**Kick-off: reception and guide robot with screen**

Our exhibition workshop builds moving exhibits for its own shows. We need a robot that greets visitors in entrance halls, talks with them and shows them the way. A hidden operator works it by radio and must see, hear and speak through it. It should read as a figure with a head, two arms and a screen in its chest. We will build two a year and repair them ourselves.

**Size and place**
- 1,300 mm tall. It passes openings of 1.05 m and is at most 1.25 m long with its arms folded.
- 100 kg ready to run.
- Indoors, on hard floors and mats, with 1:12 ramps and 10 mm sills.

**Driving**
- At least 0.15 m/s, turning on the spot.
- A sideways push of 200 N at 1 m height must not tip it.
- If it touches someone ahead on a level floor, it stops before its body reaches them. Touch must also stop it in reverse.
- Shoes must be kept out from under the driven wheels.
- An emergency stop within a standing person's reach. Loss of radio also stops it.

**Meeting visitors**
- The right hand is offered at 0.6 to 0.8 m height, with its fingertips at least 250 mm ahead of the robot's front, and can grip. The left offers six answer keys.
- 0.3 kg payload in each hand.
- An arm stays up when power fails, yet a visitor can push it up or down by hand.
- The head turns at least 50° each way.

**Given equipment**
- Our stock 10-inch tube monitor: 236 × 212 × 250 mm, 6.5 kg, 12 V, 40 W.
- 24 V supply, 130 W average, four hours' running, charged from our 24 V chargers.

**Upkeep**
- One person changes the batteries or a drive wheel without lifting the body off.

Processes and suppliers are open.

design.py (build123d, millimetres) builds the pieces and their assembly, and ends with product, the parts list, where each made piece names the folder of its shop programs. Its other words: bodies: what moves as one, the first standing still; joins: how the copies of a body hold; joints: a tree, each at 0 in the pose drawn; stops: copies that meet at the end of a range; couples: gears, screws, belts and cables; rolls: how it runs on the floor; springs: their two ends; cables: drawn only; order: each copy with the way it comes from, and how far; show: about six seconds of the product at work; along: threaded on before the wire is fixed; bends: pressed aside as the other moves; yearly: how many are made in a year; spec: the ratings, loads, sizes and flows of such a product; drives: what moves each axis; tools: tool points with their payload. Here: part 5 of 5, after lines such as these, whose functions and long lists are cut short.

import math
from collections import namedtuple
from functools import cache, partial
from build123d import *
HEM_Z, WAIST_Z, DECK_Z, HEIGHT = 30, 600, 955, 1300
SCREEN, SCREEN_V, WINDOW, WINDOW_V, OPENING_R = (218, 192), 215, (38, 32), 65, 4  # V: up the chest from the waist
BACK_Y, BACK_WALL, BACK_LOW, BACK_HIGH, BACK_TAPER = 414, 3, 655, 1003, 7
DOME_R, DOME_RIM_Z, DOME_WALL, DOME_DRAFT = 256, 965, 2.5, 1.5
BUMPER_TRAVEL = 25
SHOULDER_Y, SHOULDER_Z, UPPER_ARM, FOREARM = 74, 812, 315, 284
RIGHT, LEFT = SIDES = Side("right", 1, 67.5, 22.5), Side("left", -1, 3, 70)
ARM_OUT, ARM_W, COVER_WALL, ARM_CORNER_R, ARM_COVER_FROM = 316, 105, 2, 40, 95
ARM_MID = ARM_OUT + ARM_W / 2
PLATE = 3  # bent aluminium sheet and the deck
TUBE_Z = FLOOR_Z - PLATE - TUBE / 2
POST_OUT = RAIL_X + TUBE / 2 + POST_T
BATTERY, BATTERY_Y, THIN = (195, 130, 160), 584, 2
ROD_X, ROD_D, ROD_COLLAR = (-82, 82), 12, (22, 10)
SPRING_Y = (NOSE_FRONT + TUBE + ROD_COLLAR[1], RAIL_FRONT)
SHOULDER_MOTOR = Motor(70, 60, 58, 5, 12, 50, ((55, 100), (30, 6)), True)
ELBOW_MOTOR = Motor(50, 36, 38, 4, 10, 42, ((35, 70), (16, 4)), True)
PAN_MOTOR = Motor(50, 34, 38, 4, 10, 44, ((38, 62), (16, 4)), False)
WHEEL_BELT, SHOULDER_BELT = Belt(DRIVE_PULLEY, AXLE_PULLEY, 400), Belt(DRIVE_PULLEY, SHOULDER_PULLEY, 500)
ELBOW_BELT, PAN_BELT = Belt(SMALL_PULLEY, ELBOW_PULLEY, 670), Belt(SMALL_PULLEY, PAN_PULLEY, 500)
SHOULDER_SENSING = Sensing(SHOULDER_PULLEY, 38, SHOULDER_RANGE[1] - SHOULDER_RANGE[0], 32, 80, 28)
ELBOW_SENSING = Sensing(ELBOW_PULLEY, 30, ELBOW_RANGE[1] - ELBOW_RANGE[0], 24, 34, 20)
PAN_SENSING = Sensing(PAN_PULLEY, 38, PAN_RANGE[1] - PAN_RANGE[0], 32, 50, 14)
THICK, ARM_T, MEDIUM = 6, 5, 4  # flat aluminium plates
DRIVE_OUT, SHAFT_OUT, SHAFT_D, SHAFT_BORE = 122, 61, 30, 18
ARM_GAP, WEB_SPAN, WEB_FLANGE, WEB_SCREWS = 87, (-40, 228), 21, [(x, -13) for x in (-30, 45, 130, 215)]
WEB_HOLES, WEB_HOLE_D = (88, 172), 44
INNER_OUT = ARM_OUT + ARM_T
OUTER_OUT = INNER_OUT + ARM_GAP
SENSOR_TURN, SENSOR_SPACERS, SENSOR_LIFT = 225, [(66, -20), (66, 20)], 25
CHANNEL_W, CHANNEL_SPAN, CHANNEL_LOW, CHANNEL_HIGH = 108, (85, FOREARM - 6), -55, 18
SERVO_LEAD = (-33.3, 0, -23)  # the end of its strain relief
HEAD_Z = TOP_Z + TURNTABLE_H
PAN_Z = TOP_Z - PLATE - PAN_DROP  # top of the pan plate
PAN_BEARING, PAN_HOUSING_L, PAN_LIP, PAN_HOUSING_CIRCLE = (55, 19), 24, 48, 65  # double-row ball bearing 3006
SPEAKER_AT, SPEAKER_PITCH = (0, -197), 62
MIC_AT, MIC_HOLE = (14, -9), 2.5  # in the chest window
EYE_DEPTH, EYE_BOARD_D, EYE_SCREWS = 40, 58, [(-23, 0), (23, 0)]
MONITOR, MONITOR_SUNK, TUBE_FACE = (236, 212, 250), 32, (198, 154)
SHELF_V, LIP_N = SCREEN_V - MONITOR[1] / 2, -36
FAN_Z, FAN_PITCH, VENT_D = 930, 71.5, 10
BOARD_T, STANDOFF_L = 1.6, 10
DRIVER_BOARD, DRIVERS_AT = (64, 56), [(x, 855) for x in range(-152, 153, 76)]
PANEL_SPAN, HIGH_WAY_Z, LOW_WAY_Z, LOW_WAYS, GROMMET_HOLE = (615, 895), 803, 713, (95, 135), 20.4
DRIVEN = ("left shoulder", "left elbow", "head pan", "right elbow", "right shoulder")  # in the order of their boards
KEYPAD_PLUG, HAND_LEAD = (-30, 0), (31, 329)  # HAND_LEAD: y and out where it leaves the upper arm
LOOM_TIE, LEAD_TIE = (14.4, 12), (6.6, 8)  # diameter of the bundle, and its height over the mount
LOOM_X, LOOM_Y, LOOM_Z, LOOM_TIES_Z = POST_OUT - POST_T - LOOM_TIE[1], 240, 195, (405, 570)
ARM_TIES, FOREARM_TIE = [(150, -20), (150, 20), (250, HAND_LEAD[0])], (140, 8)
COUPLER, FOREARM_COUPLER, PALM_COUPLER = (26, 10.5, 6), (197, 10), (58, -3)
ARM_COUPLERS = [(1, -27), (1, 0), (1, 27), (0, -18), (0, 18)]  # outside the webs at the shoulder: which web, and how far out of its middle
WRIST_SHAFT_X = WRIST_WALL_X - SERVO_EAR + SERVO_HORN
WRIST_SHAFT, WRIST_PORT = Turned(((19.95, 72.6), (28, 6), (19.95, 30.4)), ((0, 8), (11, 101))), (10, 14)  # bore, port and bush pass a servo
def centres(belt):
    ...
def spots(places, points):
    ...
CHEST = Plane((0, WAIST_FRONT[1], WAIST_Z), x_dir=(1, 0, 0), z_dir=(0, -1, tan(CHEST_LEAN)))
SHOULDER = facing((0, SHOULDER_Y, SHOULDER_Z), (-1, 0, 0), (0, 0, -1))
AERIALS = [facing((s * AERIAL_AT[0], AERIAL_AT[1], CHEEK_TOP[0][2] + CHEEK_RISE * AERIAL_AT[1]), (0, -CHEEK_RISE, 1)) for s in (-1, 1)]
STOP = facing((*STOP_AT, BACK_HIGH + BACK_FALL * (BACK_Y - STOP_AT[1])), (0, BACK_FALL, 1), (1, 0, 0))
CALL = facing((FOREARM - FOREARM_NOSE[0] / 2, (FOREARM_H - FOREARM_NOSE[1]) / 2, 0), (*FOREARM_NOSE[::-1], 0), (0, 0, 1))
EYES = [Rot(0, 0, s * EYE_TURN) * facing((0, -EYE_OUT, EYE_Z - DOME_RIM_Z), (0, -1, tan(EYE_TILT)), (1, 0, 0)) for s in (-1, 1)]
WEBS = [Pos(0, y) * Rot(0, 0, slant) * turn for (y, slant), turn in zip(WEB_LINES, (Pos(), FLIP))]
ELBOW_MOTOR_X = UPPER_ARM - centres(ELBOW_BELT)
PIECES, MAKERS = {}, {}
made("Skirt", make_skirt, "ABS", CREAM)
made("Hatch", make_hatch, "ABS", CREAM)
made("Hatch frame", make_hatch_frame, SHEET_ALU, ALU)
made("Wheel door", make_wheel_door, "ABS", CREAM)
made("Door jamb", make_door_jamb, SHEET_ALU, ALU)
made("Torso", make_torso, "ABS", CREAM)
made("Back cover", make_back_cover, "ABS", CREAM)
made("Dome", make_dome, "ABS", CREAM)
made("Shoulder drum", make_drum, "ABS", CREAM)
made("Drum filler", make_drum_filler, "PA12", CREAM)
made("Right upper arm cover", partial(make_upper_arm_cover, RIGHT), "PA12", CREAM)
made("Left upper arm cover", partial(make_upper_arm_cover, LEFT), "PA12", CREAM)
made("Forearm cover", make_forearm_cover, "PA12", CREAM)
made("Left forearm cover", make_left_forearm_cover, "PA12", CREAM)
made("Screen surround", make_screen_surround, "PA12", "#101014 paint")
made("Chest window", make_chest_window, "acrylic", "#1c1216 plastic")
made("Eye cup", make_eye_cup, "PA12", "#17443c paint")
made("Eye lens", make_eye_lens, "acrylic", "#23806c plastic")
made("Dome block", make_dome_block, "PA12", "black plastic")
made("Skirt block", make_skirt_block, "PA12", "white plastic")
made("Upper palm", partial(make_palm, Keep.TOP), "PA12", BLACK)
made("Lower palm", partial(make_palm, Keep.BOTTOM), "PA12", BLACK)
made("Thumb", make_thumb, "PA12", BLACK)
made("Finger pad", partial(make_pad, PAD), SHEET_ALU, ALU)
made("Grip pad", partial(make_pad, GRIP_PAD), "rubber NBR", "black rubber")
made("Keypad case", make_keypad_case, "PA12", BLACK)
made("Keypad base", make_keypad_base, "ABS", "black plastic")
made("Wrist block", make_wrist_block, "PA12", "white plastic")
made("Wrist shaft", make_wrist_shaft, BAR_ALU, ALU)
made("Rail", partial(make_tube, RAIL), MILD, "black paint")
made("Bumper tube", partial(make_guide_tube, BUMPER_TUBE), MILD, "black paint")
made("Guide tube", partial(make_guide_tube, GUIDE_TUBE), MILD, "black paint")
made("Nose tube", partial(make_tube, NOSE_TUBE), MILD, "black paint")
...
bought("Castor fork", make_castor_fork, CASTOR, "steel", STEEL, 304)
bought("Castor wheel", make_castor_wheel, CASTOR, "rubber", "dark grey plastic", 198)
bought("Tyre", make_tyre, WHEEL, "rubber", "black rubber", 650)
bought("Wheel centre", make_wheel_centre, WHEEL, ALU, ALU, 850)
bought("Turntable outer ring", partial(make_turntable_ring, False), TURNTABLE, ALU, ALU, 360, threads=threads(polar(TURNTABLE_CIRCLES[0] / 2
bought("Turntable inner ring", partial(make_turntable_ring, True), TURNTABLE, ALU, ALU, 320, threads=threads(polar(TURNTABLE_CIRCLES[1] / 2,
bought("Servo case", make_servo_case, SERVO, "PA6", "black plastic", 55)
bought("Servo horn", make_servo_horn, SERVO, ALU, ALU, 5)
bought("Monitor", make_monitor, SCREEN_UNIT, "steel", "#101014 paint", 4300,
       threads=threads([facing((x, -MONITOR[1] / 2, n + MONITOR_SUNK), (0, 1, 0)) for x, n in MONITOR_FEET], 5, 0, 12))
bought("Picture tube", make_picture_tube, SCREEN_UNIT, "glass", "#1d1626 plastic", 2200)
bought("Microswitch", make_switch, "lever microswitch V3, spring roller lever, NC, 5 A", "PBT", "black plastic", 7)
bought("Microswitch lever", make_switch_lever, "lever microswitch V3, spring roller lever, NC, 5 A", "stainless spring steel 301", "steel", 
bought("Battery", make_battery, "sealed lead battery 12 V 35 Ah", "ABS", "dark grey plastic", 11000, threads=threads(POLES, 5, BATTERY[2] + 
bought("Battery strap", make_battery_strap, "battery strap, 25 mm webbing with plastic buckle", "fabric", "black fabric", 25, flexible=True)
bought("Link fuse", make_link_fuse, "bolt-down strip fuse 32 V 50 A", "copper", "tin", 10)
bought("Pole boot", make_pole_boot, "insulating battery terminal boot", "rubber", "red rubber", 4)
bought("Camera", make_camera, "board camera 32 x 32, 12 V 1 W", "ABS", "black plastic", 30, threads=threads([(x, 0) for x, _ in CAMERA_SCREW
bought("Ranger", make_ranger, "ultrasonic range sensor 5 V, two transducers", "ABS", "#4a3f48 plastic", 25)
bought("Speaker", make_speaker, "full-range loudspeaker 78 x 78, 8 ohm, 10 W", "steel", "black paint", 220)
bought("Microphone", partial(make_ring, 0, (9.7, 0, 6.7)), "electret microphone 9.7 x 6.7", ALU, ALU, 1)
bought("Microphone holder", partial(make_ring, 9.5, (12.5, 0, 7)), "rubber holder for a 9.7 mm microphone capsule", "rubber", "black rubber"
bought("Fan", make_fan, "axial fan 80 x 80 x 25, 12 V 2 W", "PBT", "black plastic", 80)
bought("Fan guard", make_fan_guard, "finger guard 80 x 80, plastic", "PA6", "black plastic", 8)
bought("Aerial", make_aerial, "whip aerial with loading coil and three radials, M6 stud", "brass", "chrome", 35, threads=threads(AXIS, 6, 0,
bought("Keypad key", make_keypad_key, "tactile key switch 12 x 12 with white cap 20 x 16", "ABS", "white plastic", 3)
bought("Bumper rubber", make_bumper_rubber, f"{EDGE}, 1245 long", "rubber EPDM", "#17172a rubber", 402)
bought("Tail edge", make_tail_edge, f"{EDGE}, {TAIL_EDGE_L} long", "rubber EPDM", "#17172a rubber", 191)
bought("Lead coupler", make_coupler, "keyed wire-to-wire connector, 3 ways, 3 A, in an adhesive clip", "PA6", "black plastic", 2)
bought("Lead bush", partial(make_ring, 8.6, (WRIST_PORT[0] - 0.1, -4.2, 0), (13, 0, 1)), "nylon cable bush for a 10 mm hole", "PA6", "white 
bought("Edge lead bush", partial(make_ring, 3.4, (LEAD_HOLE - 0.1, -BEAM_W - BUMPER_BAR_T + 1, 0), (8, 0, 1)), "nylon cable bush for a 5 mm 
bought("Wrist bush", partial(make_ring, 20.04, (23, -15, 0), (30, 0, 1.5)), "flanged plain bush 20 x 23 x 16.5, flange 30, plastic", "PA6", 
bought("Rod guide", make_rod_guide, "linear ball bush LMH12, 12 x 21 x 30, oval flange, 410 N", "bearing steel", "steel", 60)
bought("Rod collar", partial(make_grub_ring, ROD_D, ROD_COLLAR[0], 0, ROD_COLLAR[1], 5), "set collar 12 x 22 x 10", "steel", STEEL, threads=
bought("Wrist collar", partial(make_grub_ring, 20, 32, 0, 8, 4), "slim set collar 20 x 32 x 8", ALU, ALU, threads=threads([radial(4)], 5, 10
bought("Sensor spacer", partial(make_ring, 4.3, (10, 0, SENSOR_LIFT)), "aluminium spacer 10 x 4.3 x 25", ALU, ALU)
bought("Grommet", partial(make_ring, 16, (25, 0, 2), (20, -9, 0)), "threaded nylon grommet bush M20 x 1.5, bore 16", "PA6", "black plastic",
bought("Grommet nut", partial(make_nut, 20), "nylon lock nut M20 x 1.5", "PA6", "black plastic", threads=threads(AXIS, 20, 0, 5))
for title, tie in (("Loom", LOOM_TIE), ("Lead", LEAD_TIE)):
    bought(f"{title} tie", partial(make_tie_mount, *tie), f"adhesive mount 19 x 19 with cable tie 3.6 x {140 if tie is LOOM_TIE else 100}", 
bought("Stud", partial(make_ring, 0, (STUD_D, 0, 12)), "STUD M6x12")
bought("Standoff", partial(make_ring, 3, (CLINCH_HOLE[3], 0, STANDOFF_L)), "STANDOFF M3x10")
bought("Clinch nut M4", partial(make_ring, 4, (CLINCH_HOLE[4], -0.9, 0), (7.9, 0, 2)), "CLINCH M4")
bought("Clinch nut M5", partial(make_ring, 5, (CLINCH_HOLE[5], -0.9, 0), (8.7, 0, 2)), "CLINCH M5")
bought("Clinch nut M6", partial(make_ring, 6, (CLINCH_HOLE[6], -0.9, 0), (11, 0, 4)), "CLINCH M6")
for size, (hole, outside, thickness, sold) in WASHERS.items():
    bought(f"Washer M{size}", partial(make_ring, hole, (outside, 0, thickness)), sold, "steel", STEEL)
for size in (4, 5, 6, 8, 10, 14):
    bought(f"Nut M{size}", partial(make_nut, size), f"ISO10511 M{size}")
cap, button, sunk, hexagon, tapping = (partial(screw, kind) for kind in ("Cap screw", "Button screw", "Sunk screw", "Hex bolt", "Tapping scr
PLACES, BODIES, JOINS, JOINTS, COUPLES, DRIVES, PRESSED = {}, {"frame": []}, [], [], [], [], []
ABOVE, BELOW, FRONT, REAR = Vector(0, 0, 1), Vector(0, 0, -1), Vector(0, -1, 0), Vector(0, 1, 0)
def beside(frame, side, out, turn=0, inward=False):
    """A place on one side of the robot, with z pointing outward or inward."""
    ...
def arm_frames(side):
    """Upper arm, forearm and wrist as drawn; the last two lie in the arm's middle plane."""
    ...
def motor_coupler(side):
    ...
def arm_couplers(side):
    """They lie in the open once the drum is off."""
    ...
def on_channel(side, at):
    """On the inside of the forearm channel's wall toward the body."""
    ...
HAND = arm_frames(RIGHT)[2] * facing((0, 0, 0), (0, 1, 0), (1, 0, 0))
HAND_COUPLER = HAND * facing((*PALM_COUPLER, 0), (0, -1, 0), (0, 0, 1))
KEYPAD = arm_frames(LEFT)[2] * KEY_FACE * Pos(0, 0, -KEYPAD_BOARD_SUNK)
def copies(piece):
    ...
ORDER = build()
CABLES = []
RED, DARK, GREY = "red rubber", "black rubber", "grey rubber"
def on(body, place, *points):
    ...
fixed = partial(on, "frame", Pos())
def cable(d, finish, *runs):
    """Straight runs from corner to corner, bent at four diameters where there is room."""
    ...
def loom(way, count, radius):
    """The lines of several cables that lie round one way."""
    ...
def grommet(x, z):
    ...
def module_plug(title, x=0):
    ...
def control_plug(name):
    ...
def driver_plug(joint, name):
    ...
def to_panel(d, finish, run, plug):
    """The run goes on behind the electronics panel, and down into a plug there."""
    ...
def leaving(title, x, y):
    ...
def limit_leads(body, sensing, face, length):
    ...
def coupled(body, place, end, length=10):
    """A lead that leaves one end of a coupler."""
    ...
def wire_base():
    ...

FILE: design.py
def wire_torso():
    chest = partial(on, "frame", CHEST.location)
    back = -MONITOR_SUNK - MONITOR[2]
    video, camera, sound = loom(fixed((-LOW_WAYS[0], LOOM_Y, 570)) + grommet(-LOW_WAYS[0], LOW_WAY_Z), 3, 2.5)
    cable(6, DARK, chest((30, 150, back), (30, 150, back - 40)), fixed((57, 200, 500), (57, 352, 500)), leaving("Converter", 8, 352)[::-1])
    to_panel(4, DARK, chest((-30, 150, back), (-30, 150, back - 40)) + fixed((-30, 0, 570)) + video, module_plug("Video player", 15))
    to_panel(4, DARK, chest((0, WINDOW_V, LIP_N), (0, WINDOW_V, LIP_N - 60)) + fixed((0, -240, 562)) + camera, control_plug("camera"))
    x, v = MIC_AT[0], WINDOW_V + MIC_AT[1]
    to_panel(2, DARK, chest((x, v, -13.7), (60, v, -13.7), (60, 30, -13.7), (60, 30, LIP_N - 70)) + fixed((60, -220, 562)) + sound, module_plug("Transmitter", 8))
    to_panel(4, GREY, on("frame", STOP, (0, 0, -36), (0, 0, -70)) + fixed((120, 380, 900)), control_plug("stop"))
    for place, title in zip(AERIALS, ("Radio receiver", "Audio receiver")):
        to_panel(3, DARK, on("frame", place, (0, 0, -13), (0, 0, -40)) + fixed((place.position.X, 305, 950), (-110, 305, 930)), module_plug(title, 8))
    for name, title, x in (("amplifier", "Amplifier", 15), ("radio", "Radio receiver", -8), ("audio", "Audio receiver", -15), ("video", "Video player", -15),
                           ("transmitter", "Transmitter", -8)):
        to_panel(3, GREY, fixed(control_plug(name)), module_plug(title, x))
    to_panel(3, DARK, fixed(module_plug("Audio receiver", -5)), module_plug("Amplifier", 5))
    for k, joint in enumerate(DRIVEN):
        to_panel(4, RED, fixed(module_plug("Fuse block", 5 * k - 4)), driver_plug(joint, "supply"))
        to_panel(3, GREY, fixed(control_plug(joint)), driver_plug(joint, "bus"))
    plug, y = control_plug("fan"), BACK_Y - BACK_WALL - 15
    cable(3, DARK, fixed((-30, y, FAN_Z - 40), (-30, y, FAN_Z - 70), (plug.X, y, plug.Z), plug))


def wire_head():
    rim, face, plate = Pos(0, 0, DOME_RIM_Z), Pos(0, 0, HEAD_Z + PLATE), Pos(0, 0, PAN_Z) * Rot(0, 0, 90)
    way = loom(grommet(0, HIGH_WAY_Z), 8, 5)
    neck = loom(on("head", face, (0, -120, 45), (0, 0, 45), (0, 0, 10)) + fixed((0, 0, PAN_Z - 20), (0, 0, 840), (0, 60, 840), (28, 110, 828), (28, 180, 828)), 3, 3)
    for eye, name, k in zip(EYES, ("right", "left"), (0, 2)):
        lead = on("head", rim * eye * Pos(0, 0, -EYE_DEPTH - BOARD_T), (0, 0, 0), (0, 0, -30))
        to_panel(3, GREY, lead + neck[k] + way[k], control_plug(f"{name} eye"))
    to_panel(3, RED, on("head", face * Pos(*SPEAKER_AT, 22), (0, 22.5, 0), (0, 45, 0)) + neck[1] + way[1], module_plug("Amplifier", -15))
    tail = Pos(0, centres(PAN_BELT), PAN_Z - PAN_MOTOR.depth - sum(length for _, length in PAN_MOTOR.cans))
    to_panel(4, DARK, on("frame", tail, (0, 0, 0), (0, 0, -22), (0, 45, -22)) + way[4], driver_plug("head pan", "motor"))
    back = loom(fixed((-28, 100, 830), (-28, 180, 830)), 3, 2)
    to_panel(3, GREY, on("frame", plate, (16, 16, -THICK - PAN_HOUSING_L - 6), (16, 16, -PAN_HOUSING_L - 30)) + back[0] + way[5], driver_plug("head pan", "potentiometer"))
    for k, lead in enumerate(limit_leads("frame", PAN_SENSING, plate, 14), 1):
        s = 2 * k - 3
        round_edge = fixed((s * 90, 70, PAN_Z + 5), (s * 90, 130, PAN_Z + 5), (s * 50, 185, 840))
        to_panel(2.5, GREY, lead + round_edge + way[5 + k], driver_plug("head pan", f"limit {k}"))


def wire_shoulder(side):
    joint, s = f"{side.name} shoulder", -side.sign
    way = loom(fixed((s * 190, 120, SHOULDER_Z), (s * 190, 180, HIGH_WAY_Z)) + grommet(s * DRIVERS_AT[4][0], HIGH_WAY_Z), 4, 3.5)
    x, z = s * (DRIVE_OUT + THICK + SHOULDER_MOTOR.depth / 2), SHOULDER_Z - centres(SHOULDER_BELT)
    to_panel(5, DARK, fixed((x, 195, z + SHOULDER_MOTOR.cans[0][0] / 2), (x, 195, way[0][-1][1].Z)) + way[0][2:], driver_plug(joint, "motor"))
    to_panel(3, GREY, fixed((s * (POST_OUT - 6), SHOULDER_Y + 22, SHOULDER_Z), (s * 192, SHOULDER_Y + 22, SHOULDER_Z)) + way[1], driver_plug(joint, "potentiometer"))
    for k, lead in enumerate(limit_leads("frame", SHOULDER_SENSING, beside(SHOULDER, side, DRIVE_OUT, 90, True), 14), 1):
        x, y, z = lead[-1][1].X, SHOULDER_Y - 101, SHOULDER_Z - 26 - 4 * k
        to_panel(2.5, GREY, lead + fixed((x, y, z), (s * 190, y, z), (s * 190, SHOULDER_Y + 10, z)) + way[1 + k], driver_plug(joint, f"limit {k}"))


def wire_arm(side):
    """Every lead parts at a coupler at the upper arm's open end, under the drum, so the arm comes off and the loom stays in the shoulder shaft."""
    joint, body, link, s = f"{side.name} elbow", f"{side.name} upper arm", f"{side.name} forearm", -side.sign
    upper, fore, wrist = arm_frames(side)
    forearm = partial(on, link)

    def arm(*points):
        return on(body, upper, *[(x, y, side.sign * out) for x, y, out in points])

    def tied(*ties):
        return arm(*[(x + along, y, INNER_OUT + LEAD_TIE[1]) for x, y in ties for along in (25, -25)])

    def by_shoulder(k, d, finish, run, plug):
        """Out through the web's first hole to the coupler; from there round the web's end into the shaft."""
        (which, out), coupler, middle = ARM_COUPLERS[k], arm_couplers(side)[k], INNER_OUT + ARM_GAP / 2
        inside, outside, end = spots([WEBS[which]], [(WEB_HOLES[0] - 8, -22), (WEB_HOLES[0] - 8, 5), (WEB_SPAN[0] - 20, COUPLER[2] / 2)])
        cable(d, finish, run, arm((*inside, middle + out / 5 - 6), (*outside, middle + out / 5 - 6)), coupled(body, coupler, 1)[::-1])
        x, y, _ = (upper.inverse() * Pos(shaft[k][0][1])).position
        to_panel(d, finish, coupled(body, coupler, -1)[:1] + arm((*end, middle + out), (end[0], y, middle + out), (x, y, middle + out)) + shaft[k], plug)

    shaft = loom(arm((0, 0, ARM_OUT)) + fixed((s * SHAFT_OUT, SHOULDER_Y, SHOULDER_Z), (s * 36, SHOULDER_Y, SHOULDER_Z), (s * 36, 180, HIGH_WAY_Z))
                 + grommet(s * DRIVERS_AT[3][0], HIGH_WAY_Z), 6, 3.8)
    sensors = loom(tied(ARM_TIES[0]), 3, 1.7)
    end, out = -ELBOW_MOTOR.box / 2 - sum(length for _, length in ELBOW_MOTOR.cans), OUTER_OUT + MEDIUM + PLATE + ELBOW_MOTOR.depth / 2
    cable(4, DARK, arm((ELBOW_MOTOR_X, end, out), (ELBOW_MOTOR_X, end - 20, out), (-65, -90, out), (-65, -42, ARM_MID + 12)), coupled(body, motor_coupler(side), -1)[::-1])
    to_panel(4, DARK, coupled(body, motor_coupler(side), 1, 20) + arm((40, -20, 356), (0, 0, 350)) + shaft[5], driver_plug(joint, "motor"))
    plate = beside(upper * Pos(UPPER_ARM, 0), side, INNER_OUT + SENSOR_LIFT, SENSOR_TURN)
    by_shoulder(2, 3, GREY, on(body, plate, (18, 0, -3), (32, 0, -3)) + arm((220, 0, 340)) + sensors[2], driver_plug(joint, "potentiometer"))
    for k, lead in enumerate(limit_leads(body, ELBOW_SENSING, plate * Pos(0, 0, THICK), 10), 1):
        by_shoulder(k - 1, 2.5, GREY, lead + on(body, plate, (54, 18 - 12 * k, THICK + 7), (88, 6 - 4 * k, THICK + 7)) + sensors[k - 1], driver_plug(joint, f"limit {k}"))
    (x, y), z, coupler = FOREARM_TIE, s * (CHANNEL_W / 2 - THIN - LEAD_TIE[1]), on_channel(side, FOREARM_COUPLER)
    slack = loom(forearm(fore, (x + 25, y, z), (x - 20, y, z), (110, 50, -s * 5), (85, 0, s * 38)) + arm((UPPER_ARM + 55, *HAND_LEAD)) + tied(ARM_TIES[2], ARM_TIES[1]), 2, 1.6)
    if side is LEFT:
        finish, names, near = GREY, ("call", "keypad"), forearm(fore * CALL, (0, 0, -20), (0, 0, -35))
        far = forearm(KEYPAD * Pos(*KEYPAD_PLUG, -BOARD_T), (0, 0, 0), (0, 0, -22)) + forearm(wrist, (50, -20, 0), (20, 3, 0), (-105, 3, 0))
    else:
        finish, names, port = RED, ("wrist", "thumb"), WRIST_SHAFT_X + WRIST_PORT[1]
        near = forearm(PLACES["Servo case"][0] * Pos(*SERVO_LEAD), (0, 0, 0), (-12, 0, 0)) + forearm(fore, (228, -21, -48))
        lead = on("right hand", PLACES["Servo case"][1] * Pos(*SERVO_LEAD), (0, 0, 0), (-8, 0, 0), (-8, 0, 29))
        cable(2, RED, lead, on("right hand", HAND, (44, -16, 0), (44, -16, -24)), coupled("right hand", HAND_COUPLER, -1)[::-1])
        far = (coupled("right hand", HAND_COUPLER, 1) + on("right hand", HAND, (46, -12, 23), (48, -7, 2), (39, 0, 0))
               + on("right hand", wrist, (port, 0, 0), (port, 22, 0)) + forearm(wrist, (port, 55, 0), (-105, 55, 0)))
    cable(2, finish, near, coupled(link, coupler, 1, 18)[::-1])
    by_shoulder(3, 2, finish, coupled(link, coupler, -1, 6) + slack[0], control_plug(names[0]))
    by_shoulder(4, 2 if side is RIGHT else 3, finish, far + slack[1], control_plug(names[1]))


wire_base()
wire_torso()
wire_head()
for arm_side in SIDES:
    wire_shoulder(arm_side)
    wire_arm(arm_side)

if __name__ == "__main__":
    assembly = Compound(children=[
        *copies("Skirt"),  # Skirt
        *copies("Hatch"),  # Hatch
        *copies("Hatch frame"),  # Hatch frame
        *copies("Wheel door"),  # Wheel door
        *copies("Door jamb"),  # Door jamb
        *copies("Torso"),  # Torso
        *copies("Back cover"),  # Back cover
        *copies("Dome"),  # Dome
        *copies("Shoulder drum"),  # Shoulder drum
        *copies("Drum filler"),  # Drum filler
        *copies("Right upper arm cover"),  # Right upper arm cover
        *copies("Left upper arm cover"),  # Left upper arm cover
        *copies("Forearm cover"),  # Forearm cover
        *copies("Left forearm cover"),  # Left forearm cover
        *copies("Screen surround"),  # Screen surround
        *copies("Chest window"),  # Chest window
        *copies("Eye cup"),  # Eye cup
        *copies("Eye lens"),  # Eye lens
        *copies("Dome block"),  # Dome block
        *copies("Skirt block"),  # Skirt block
        *copies("Upper palm"),  # Upper palm
        *copies("Lower palm"),  # Lower palm
        *copies("Thumb"),  # Thumb
        *copies("Finger pad"),  # Finger pad
        *copies("Grip pad"),  # Grip pad
        *copies("Keypad case"),  # Keypad case
        *copies("Keypad base"),  # Keypad base
        *copies("Wrist block"),  # Wrist block
        *copies("Wrist shaft"),  # Wrist shaft
        *copies("Rail"),  # Rail
        *copies("Bumper tube"),  # Bumper tube
        *copies("Guide tube"),  # Guide tube
        *copies("Nose tube"),  # Nose tube
        *copies("Riser"),  # Riser
        *copies("Castor tube"),  # Castor tube
        *copies("Axle tube"),  # Axle tube
        *copies("Cross tube"),  # Cross tube
        *copies("Stub"),  # Stub
        *copies("Rail sleeve"),  # Rail sleeve
        *copies("Rail boss"),  # Rail boss
        *copies("Axle tube boss"),  # Axle tube boss
        *copies("Castor tube sleeve"),  # Castor tube sleeve
        *copies("Stub sleeve"),  # Stub sleeve
        *copies("Post"),  # Post
        *copies("Deck"),  # Deck
        *copies("Right motor bracket"),  # Right motor bracket
        *copies("Left motor bracket"),  # Left motor bracket
        *copies("Toe guard"),  # Toe guard
        *copies("Toe lip"),  # Toe lip
        *copies("Right belt guard"),  # Right belt guard
        *copies("Left belt guard"),  # Left belt guard
        *copies("Axle"),  # Axle
        *copies("Battery tray"),  # Battery tray
        *copies("Skirt stay"),  # Skirt stay
        *copies("Bumper bar"),  # Bumper bar
        *copies("Bumper beam"),  # Bumper beam
        *copies("Bumper rod"),  # Bumper rod
        *copies("Bumper spring"),  # Bumper spring
        *copies("Nut plate"),  # Nut plate
        *copies("Switch panel"),  # Switch panel
        *copies("Side plate"),  # Side plate
        *copies("Drive plate"),  # Drive plate
        *copies("Drive pillar"),  # Drive pillar
        *copies("Shoulder shaft"),  # Shoulder shaft
        *copies("Shoulder cam"),  # Shoulder cam
        *copies("Elbow cam"),  # Elbow cam
        *copies("Pan cam"),  # Pan cam
        *copies("Monitor shelf"),  # Monitor shelf
        *copies("Top plate"),  # Top plate
        *copies("Pan plate"),  # Pan plate
        *copies("Pan motor plate"),  # Pan motor plate
        *copies("Pan pillar"),  # Pan pillar
        *copies("Head hub"),  # Head hub
        *copies("Pan housing"),  # Pan housing
        *copies("Head plate"),  # Head plate
        *copies("Electronics panel"),  # Electronics panel
        *copies("Power panel"),  # Power panel
        *copies("Cover pillar"),  # Cover pillar
        *copies("Controller board"),  # Controller board
        *copies("Joint driver board"),  # Joint driver board
        *copies("Keypad board"),  # Keypad board
        *copies("Eye board"),  # Eye board
        *copies("Arm spacer"),  # Arm spacer
        *copies("Dowel spacer"),  # Dowel spacer
        *copies("Drum disc"),  # Drum disc
        *copies("Felt ring"),  # Felt ring
        *copies("Inner arm plate"),  # Inner arm plate
        *copies("Outer arm plate"),  # Outer arm plate
        *copies("Arm web"),  # Arm web
        *copies("Elbow motor plate"),  # Elbow motor plate
        *copies("Sensor plate"),  # Sensor plate
        *copies("Bearing housing"),  # Bearing housing
        *copies("Elbow pin"),  # Elbow pin
        *copies("Elbow lever"),  # Elbow lever
        *copies("Forearm channel"),  # Forearm channel
        *copies("Wheel motor"),  # Wheel motor
        *copies("Wheel motor shaft"),  # Wheel motor shaft
        *copies("Shoulder motor"),  # Shoulder motor
        *copies("Shoulder motor shaft"),  # Shoulder motor shaft
        *copies("Elbow motor"),  # Elbow motor
        *copies("Elbow motor shaft"),  # Elbow motor shaft
        *copies("Pan motor"),  # Pan motor
        *copies("Pan motor shaft"),  # Pan motor shaft
        *copies("Drive pulley"),  # Drive pulley
        *copies("Axle pulley"),  # Axle pulley
        *copies("Small pulley"),  # Small pulley
        *copies("Elbow pulley"),  # Elbow pulley
        *copies("Pan pulley"),  # Pan pulley
        *copies("Shoulder pulley"),  # Shoulder pulley
        *copies("Wheel belt"),  # Wheel belt
        *copies("Shoulder belt"),  # Shoulder belt
        *copies("Elbow belt"),  # Elbow belt
        *copies("Pan belt"),  # Pan belt
        *copies("Axle key"),  # Axle key
        *copies("Shaft key"),  # Shaft key
        *copies("Pin key"),  # Pin key
        *copies("Wrist key"),  # Wrist key
        *copies("Large potentiometer"),  # Large potentiometer
        *copies("Large potentiometer rotor"),  # Large potentiometer rotor
        *copies("Small potentiometer"),  # Small potentiometer
        *copies("Small potentiometer rotor"),  # Small potentiometer rotor
        *copies("Fuse block"),  # Fuse block
        *copies("Amplifier"),  # Amplifier
        *copies("Radio receiver"),  # Radio receiver
        *copies("Audio receiver"),  # Audio receiver
        *copies("Video player"),  # Video player
        *copies("Wheel driver"),  # Wheel driver
        *copies("Transmitter"),  # Transmitter
        *copies("Bypass diode"),  # Bypass diode
        *copies("Converter"),  # Converter
        *copies("Contactor"),  # Contactor
        *copies("Main fuse"),  # Main fuse
        *copies("Stop button"),  # Stop button
        *copies("Reset button"),  # Reset button
        *copies("Key switch"),  # Key switch
        *copies("Charging socket"),  # Charging socket
        *copies("Panel nut"),  # Panel nut
        *copies("Call button"),  # Call button
        *copies("Button nut"),  # Button nut
        *copies("Hatch screw"),  # Hatch screw
        *copies("Door screw"),  # Door screw
        *copies("Short dowel"),  # Short dowel
        *copies("Long dowel"),  # Long dowel
        *copies("Pillow block"),  # Pillow block
        *copies("Pillow block ring"),  # Pillow block ring
        *copies("Flange unit"),  # Flange unit
        *copies("Flange unit ring"),  # Flange unit ring
        *copies("Elbow bearing"),  # Elbow bearing
        *copies("Elbow bearing ring"),  # Elbow bearing ring
        *copies("Pan bearing"),  # Pan bearing
        *copies("Pan bearing ring"),  # Pan bearing ring
        *copies("Hub spacer"),  # Hub spacer
        *copies("Circlip"),  # Circlip
        *copies("Castor plate"),  # Castor plate
        *copies("Castor fork"),  # Castor fork
        *copies("Castor wheel"),  # Castor wheel
        *copies("Tyre"),  # Tyre
        *copies("Wheel centre"),  # Wheel centre
        *copies("Turntable outer ring"),  # Turntable outer ring
        *copies("Turntable inner ring"),  # Turntable inner ring
        *copies("Servo case"),  # Servo case
        *copies("Servo horn"),  # Servo horn
        *copies("Monitor"),  # Monitor
        *copies("Picture tube"),  # Picture tube
        *copies("Microswitch"),  # Microswitch
        *copies("Microswitch lever"),  # Microswitch lever
        *copies("Battery"),  # Battery
        *copies("Battery strap"),  # Battery strap
        *copies("Link fuse"),  # Link fuse
        *copies("Pole boot"),  # Pole boot
        *copies("Camera"),  # Camera
        *copies("Ranger"),  # Ranger
        *copies("Speaker"),  # Speaker
        *copies("Microphone"),  # Microphone
        *copies("Microphone holder"),  # Microphone holder
        *copies("Fan"),  # Fan
        *copies("Fan guard"),  # Fan guard
        *copies("Aerial"),  # Aerial
        *copies("Keypad key"),  # Keypad key
        *copies("Bumper rubber"),  # Bumper rubber
        *copies("Tail edge"),  # Tail edge
        *copies("Lead coupler"),  # Lead coupler
        *copies("Lead bush"),  # Lead bush
        *copies("Edge lead bush"),  # Edge lead bush
        *copies("Wrist bush"),  # Wrist bush
        *copies("Rod guide"),  # Rod guide
        *copies("Rod collar"),  # Rod collar
        *copies("Wrist collar"),  # Wrist collar
        *copies("Sensor spacer"),  # Sensor spacer
        *copies("Grommet"),  # Grommet
        *copies("Grommet nut"),  # Grommet nut
        *copies("Loom tie"),  # Loom tie
        *copies("Lead tie"),  # Lead tie
        *copies("Stud"),  # Stud
        *copies("Standoff"),  # Standoff
        *copies("Clinch nut M4"),  # Clinch nut M4
        *copies("Clinch nut M5"),  # Clinch nut M5
        *copies("Clinch nut M6"),  # Clinch nut M6
        *copies("Washer M5"),  # Washer M5
        *copies("Washer M6"),  # Washer M6
        *copies("Washer M8"),  # Washer M8
        *copies("Washer M10"),  # Washer M10
        *copies("Nut M4"),  # Nut M4
        *copies("Nut M5"),  # Nut M5
        *copies("Nut M6"),  # Nut M6
        *copies("Nut M8"),  # Nut M8
        *copies("Nut M10"),  # Nut M10
        *copies("Nut M14"),  # Nut M14
        *copies("Cap screw M4x8"),  # Cap screw M4x8
        *copies("Cap screw M6x45"),  # Cap screw M6x45
        *copies("Set screw M5x5"),  # Set screw M5x5
        *copies("Cap screw M8x45"),  # Cap screw M8x45
        *copies("Hex bolt M10x35"),  # Hex bolt M10x35
        *copies("Cap screw M5x12"),  # Cap screw M5x12
        *copies("Cap screw M6x16"),  # Cap screw M6x16
        *copies("Tapping screw 4.8x19"),  # Tapping screw 4.8x19
        *copies("Tapping screw 3.5x9.5"),  # Tapping screw 3.5x9.5
        *copies("Button screw M4x12"),  # Button screw M4x12
        *copies("Tapping screw 4.8x13"),  # Tapping screw 4.8x13
        *copies("Hex bolt M8x20"),  # Hex bolt M8x20
        *copies("Sunk screw M4x10"),  # Sunk screw M4x10
        *copies("Sunk screw M6x20"),  # Sunk screw M6x20
        *copies("Hex bolt M14x40"),  # Hex bolt M14x40
        *copies("Cap screw M5x16"),  # Cap screw M5x16
        *copies("Cap screw M3x16"),  # Cap screw M3x16
        *copies("Cap screw M8x20"),  # Cap screw M8x20
        *copies("Cap screw M3x5"),  # Cap screw M3x5
        *copies("Button screw M5x12"),  # Button screw M5x12
        *copies("Cap screw M3x8"),  # Cap screw M3x8
        *copies("Cap screw M4x30"),  # Cap screw M4x30
        *copies("Cap screw M4x16"),  # Cap screw M4x16
        *copies("Cap screw M4x12"),  # Cap screw M4x12
        *copies("Sunk screw M4x25"),  # Sunk screw M4x25
        *copies("Cap screw M8x16"),  # Cap screw M8x16
        *copies("Cap screw M3x14"),  # Cap screw M3x14
        *copies("Cap screw M4x35"),  # Cap screw M4x35
        *copies("Button screw M4x10"),  # Button screw M4x10
        *copies("Button screw M5x8"),  # Button screw M5x8
        *copies("Tapping screw 2.9x9.5"),  # Tapping screw 2.9x9.5
        *copies("Cap screw M5x10"),  # Cap screw M5x10
        *copies("Button screw M5x16"),  # Button screw M5x16
        *copies("Button screw M4x16"),  # Button screw M4x16
        *copies("Tapping screw 3.5x16"),  # Tapping screw 3.5x16
        *copies("Cap screw M6x55"),  # Cap screw M6x55
        *copies("Button screw M4x40"),  # Button screw M4x40
        *copies("Button screw M6x16"),  # Button screw M6x16
    ])

product = {
    "name": "Reception and guide robot with chest screen",
    "yearly": 2,

    "pieces": PIECES,
    "bodies": BODIES,
    "joins": JOINS,
    "joints": JOINTS,
    "couples": COUPLES,
    "drives": DRIVES,
    "stops": [{"joint": "bumper", "at": 0, "between": ["Rod collar-2", "Bumper tube-1"]},
              {"joint": "bumper", "at": BUMPER_TRAVEL, "between": ["Bumper beam-1", "Rod guide-2"]}],
    "springs": [{"copy": f"Bumper spring-{k}", "from": ["bumper", [x, SPRING_Y[0], TUBE_Z]], "to": ["frame", [x, SPRING_Y[1], TUBE_Z]]} for k, x in enumerate(ROD_X, 1)],
    "bends": PRESSED,
    "rolls": {"along": FRONT, "wheels": [["right wheel", "Tyre-1"], ["left wheel", "Tyre-2"], ["right castor", "Castor wheel-1"], ["left castor", "Castor wheel-2"]]},
    "tools": [{"on": "Lower palm-1", "at": (HAND * Pos(140, 10)).position, "payload_kg": 0.3}, {"on": "Keypad case-1", "at": KEYPAD.position, "payload_kg": 0.3}],
    # Rails: 24 V from two 35 Ah batteries, linked by a 50 A fuse, through the main fuses: 30 A motors, 10 A converter, 10 A charging socket.
    #   Motor 24 V, behind the 50 A contactor: wheel driver (2 x 12 A) and fuse block (5 A for each joint driver).
    #   The bypass diode across the contactor leads braking current back to the batteries, so this rail stays within 1 V of them.
    #   12 V 8 A and 6 V 5 A from the converter, behind the key switch: monitor (3.3 A), controller board (3 A fuse) and servos.
    #   5 V 0.5 A from the controller board's regulator: rangers, keypad and radio receiver.
    # Wheel motors (3 A, limited to 4.5 A), their brakes and encoders: wheel driver, one grey 7 mm cable each.
    # Shoulder, elbow and pan motors (1.8, 0.9 and 0.6 A): a joint driver board each, trimmed to 3.2, 1.4 and 1.2 A; black 5 and 4 mm pairs.
    #   The potentiometer and both limit switches of a joint go to the same board (grey); the elbow's run through the shoulder shaft.
    #   Each board reports angle, limits and stall over the I2C bus. A shoulder goes under SHOULDER_FREE only while its elbow reports ELBOW_FREE
    #   or more, and an elbow under that only while its shoulder is above; if both report less, or one falls silent, the stop loop opens.
    #   The wheel brakes stay on while the reported angles put a hand past the skirt's front.
    # Wrist and thumb servos (2.5 A peak): controller board, red flat leads through shoulder shaft, elbow loop and wrist shaft.
    #   The thumb opens fully only while the right shoulder reports THUMB_FREE or more, and draws in before that shoulder goes lower.
    # Keypad, call button, eyes, four rangers, both safety edges, stop and reset buttons, camera and fan: a plug each on the controller board.
    # Stop loop, 12 V 0.3 A, in series: stop button, a contact of each safety edge's relay, the stop relay's own holding contact, the coils of relay
    #   and contactor, and a transistor that opens on radio loss or when the charger's plug grounds the inhibit contact. The contactor cuts the
    #   motor rail, its auxiliary contact the feed of the wheel brakes, and the stop relay's second contact (8 A) the servos.
    #   The edge relays' second contacts go to the wheel driver's forward and reverse enable inputs: an open edge always bars its own direction.
    #   The reset button bridges nothing. Letting it go starts one 1 s pulse, fed through whichever edge is closed, in which the robot backs
    #   30 mm off the other; held or stuck, it does nothing. The processor reads stop button, each edge and reset on an input of its own.
    # Plugs, JST, one series and pin count for each kind of lead: VH 2 and 3 supplies, NV 2 motors, XH 2 loads on 12 V, XH 3 sensors on 5 V,
    # XH 4 wheel driver, XA 2 stop loop, XA 3 enable inputs, EH 2 contactor, EH 3 servos, PH 2 contacts to ground, PH 3 joint bus.
    # Speaker: amplifier, through the head hub. Microphone and camera: transmitter, to the operator. Aerials: the two receivers, by coaxial cable.
    "cables": CABLES,
    "order": ORDER,
    "show": [{"move": {"right shoulder": -67.5, "right elbow": 45, "right wrist": 90}, "seconds": 2},
             {"move": {"roll": 300}, "seconds": 3},
             {"light": True, "move": {"right shoulder": 0, "right elbow": 0, "right wrist": 0, "right thumb": 40, "head pan": -30}, "seconds": 2},
             {"move": {"right thumb": 0, "left shoulder": 60, "left elbow": -25, "head pan": 40}, "seconds": 2},
             {"move": {"right shoulder": 22, "right elbow": -15, "left shoulder": 0, "left elbow": 0, "head pan": 0}, "seconds": 2}],
    "spec": {"grams": 100000, "volts": 24, "watts": 130, "run_hours": 4, "size": [None, None, HEIGHT]},
}
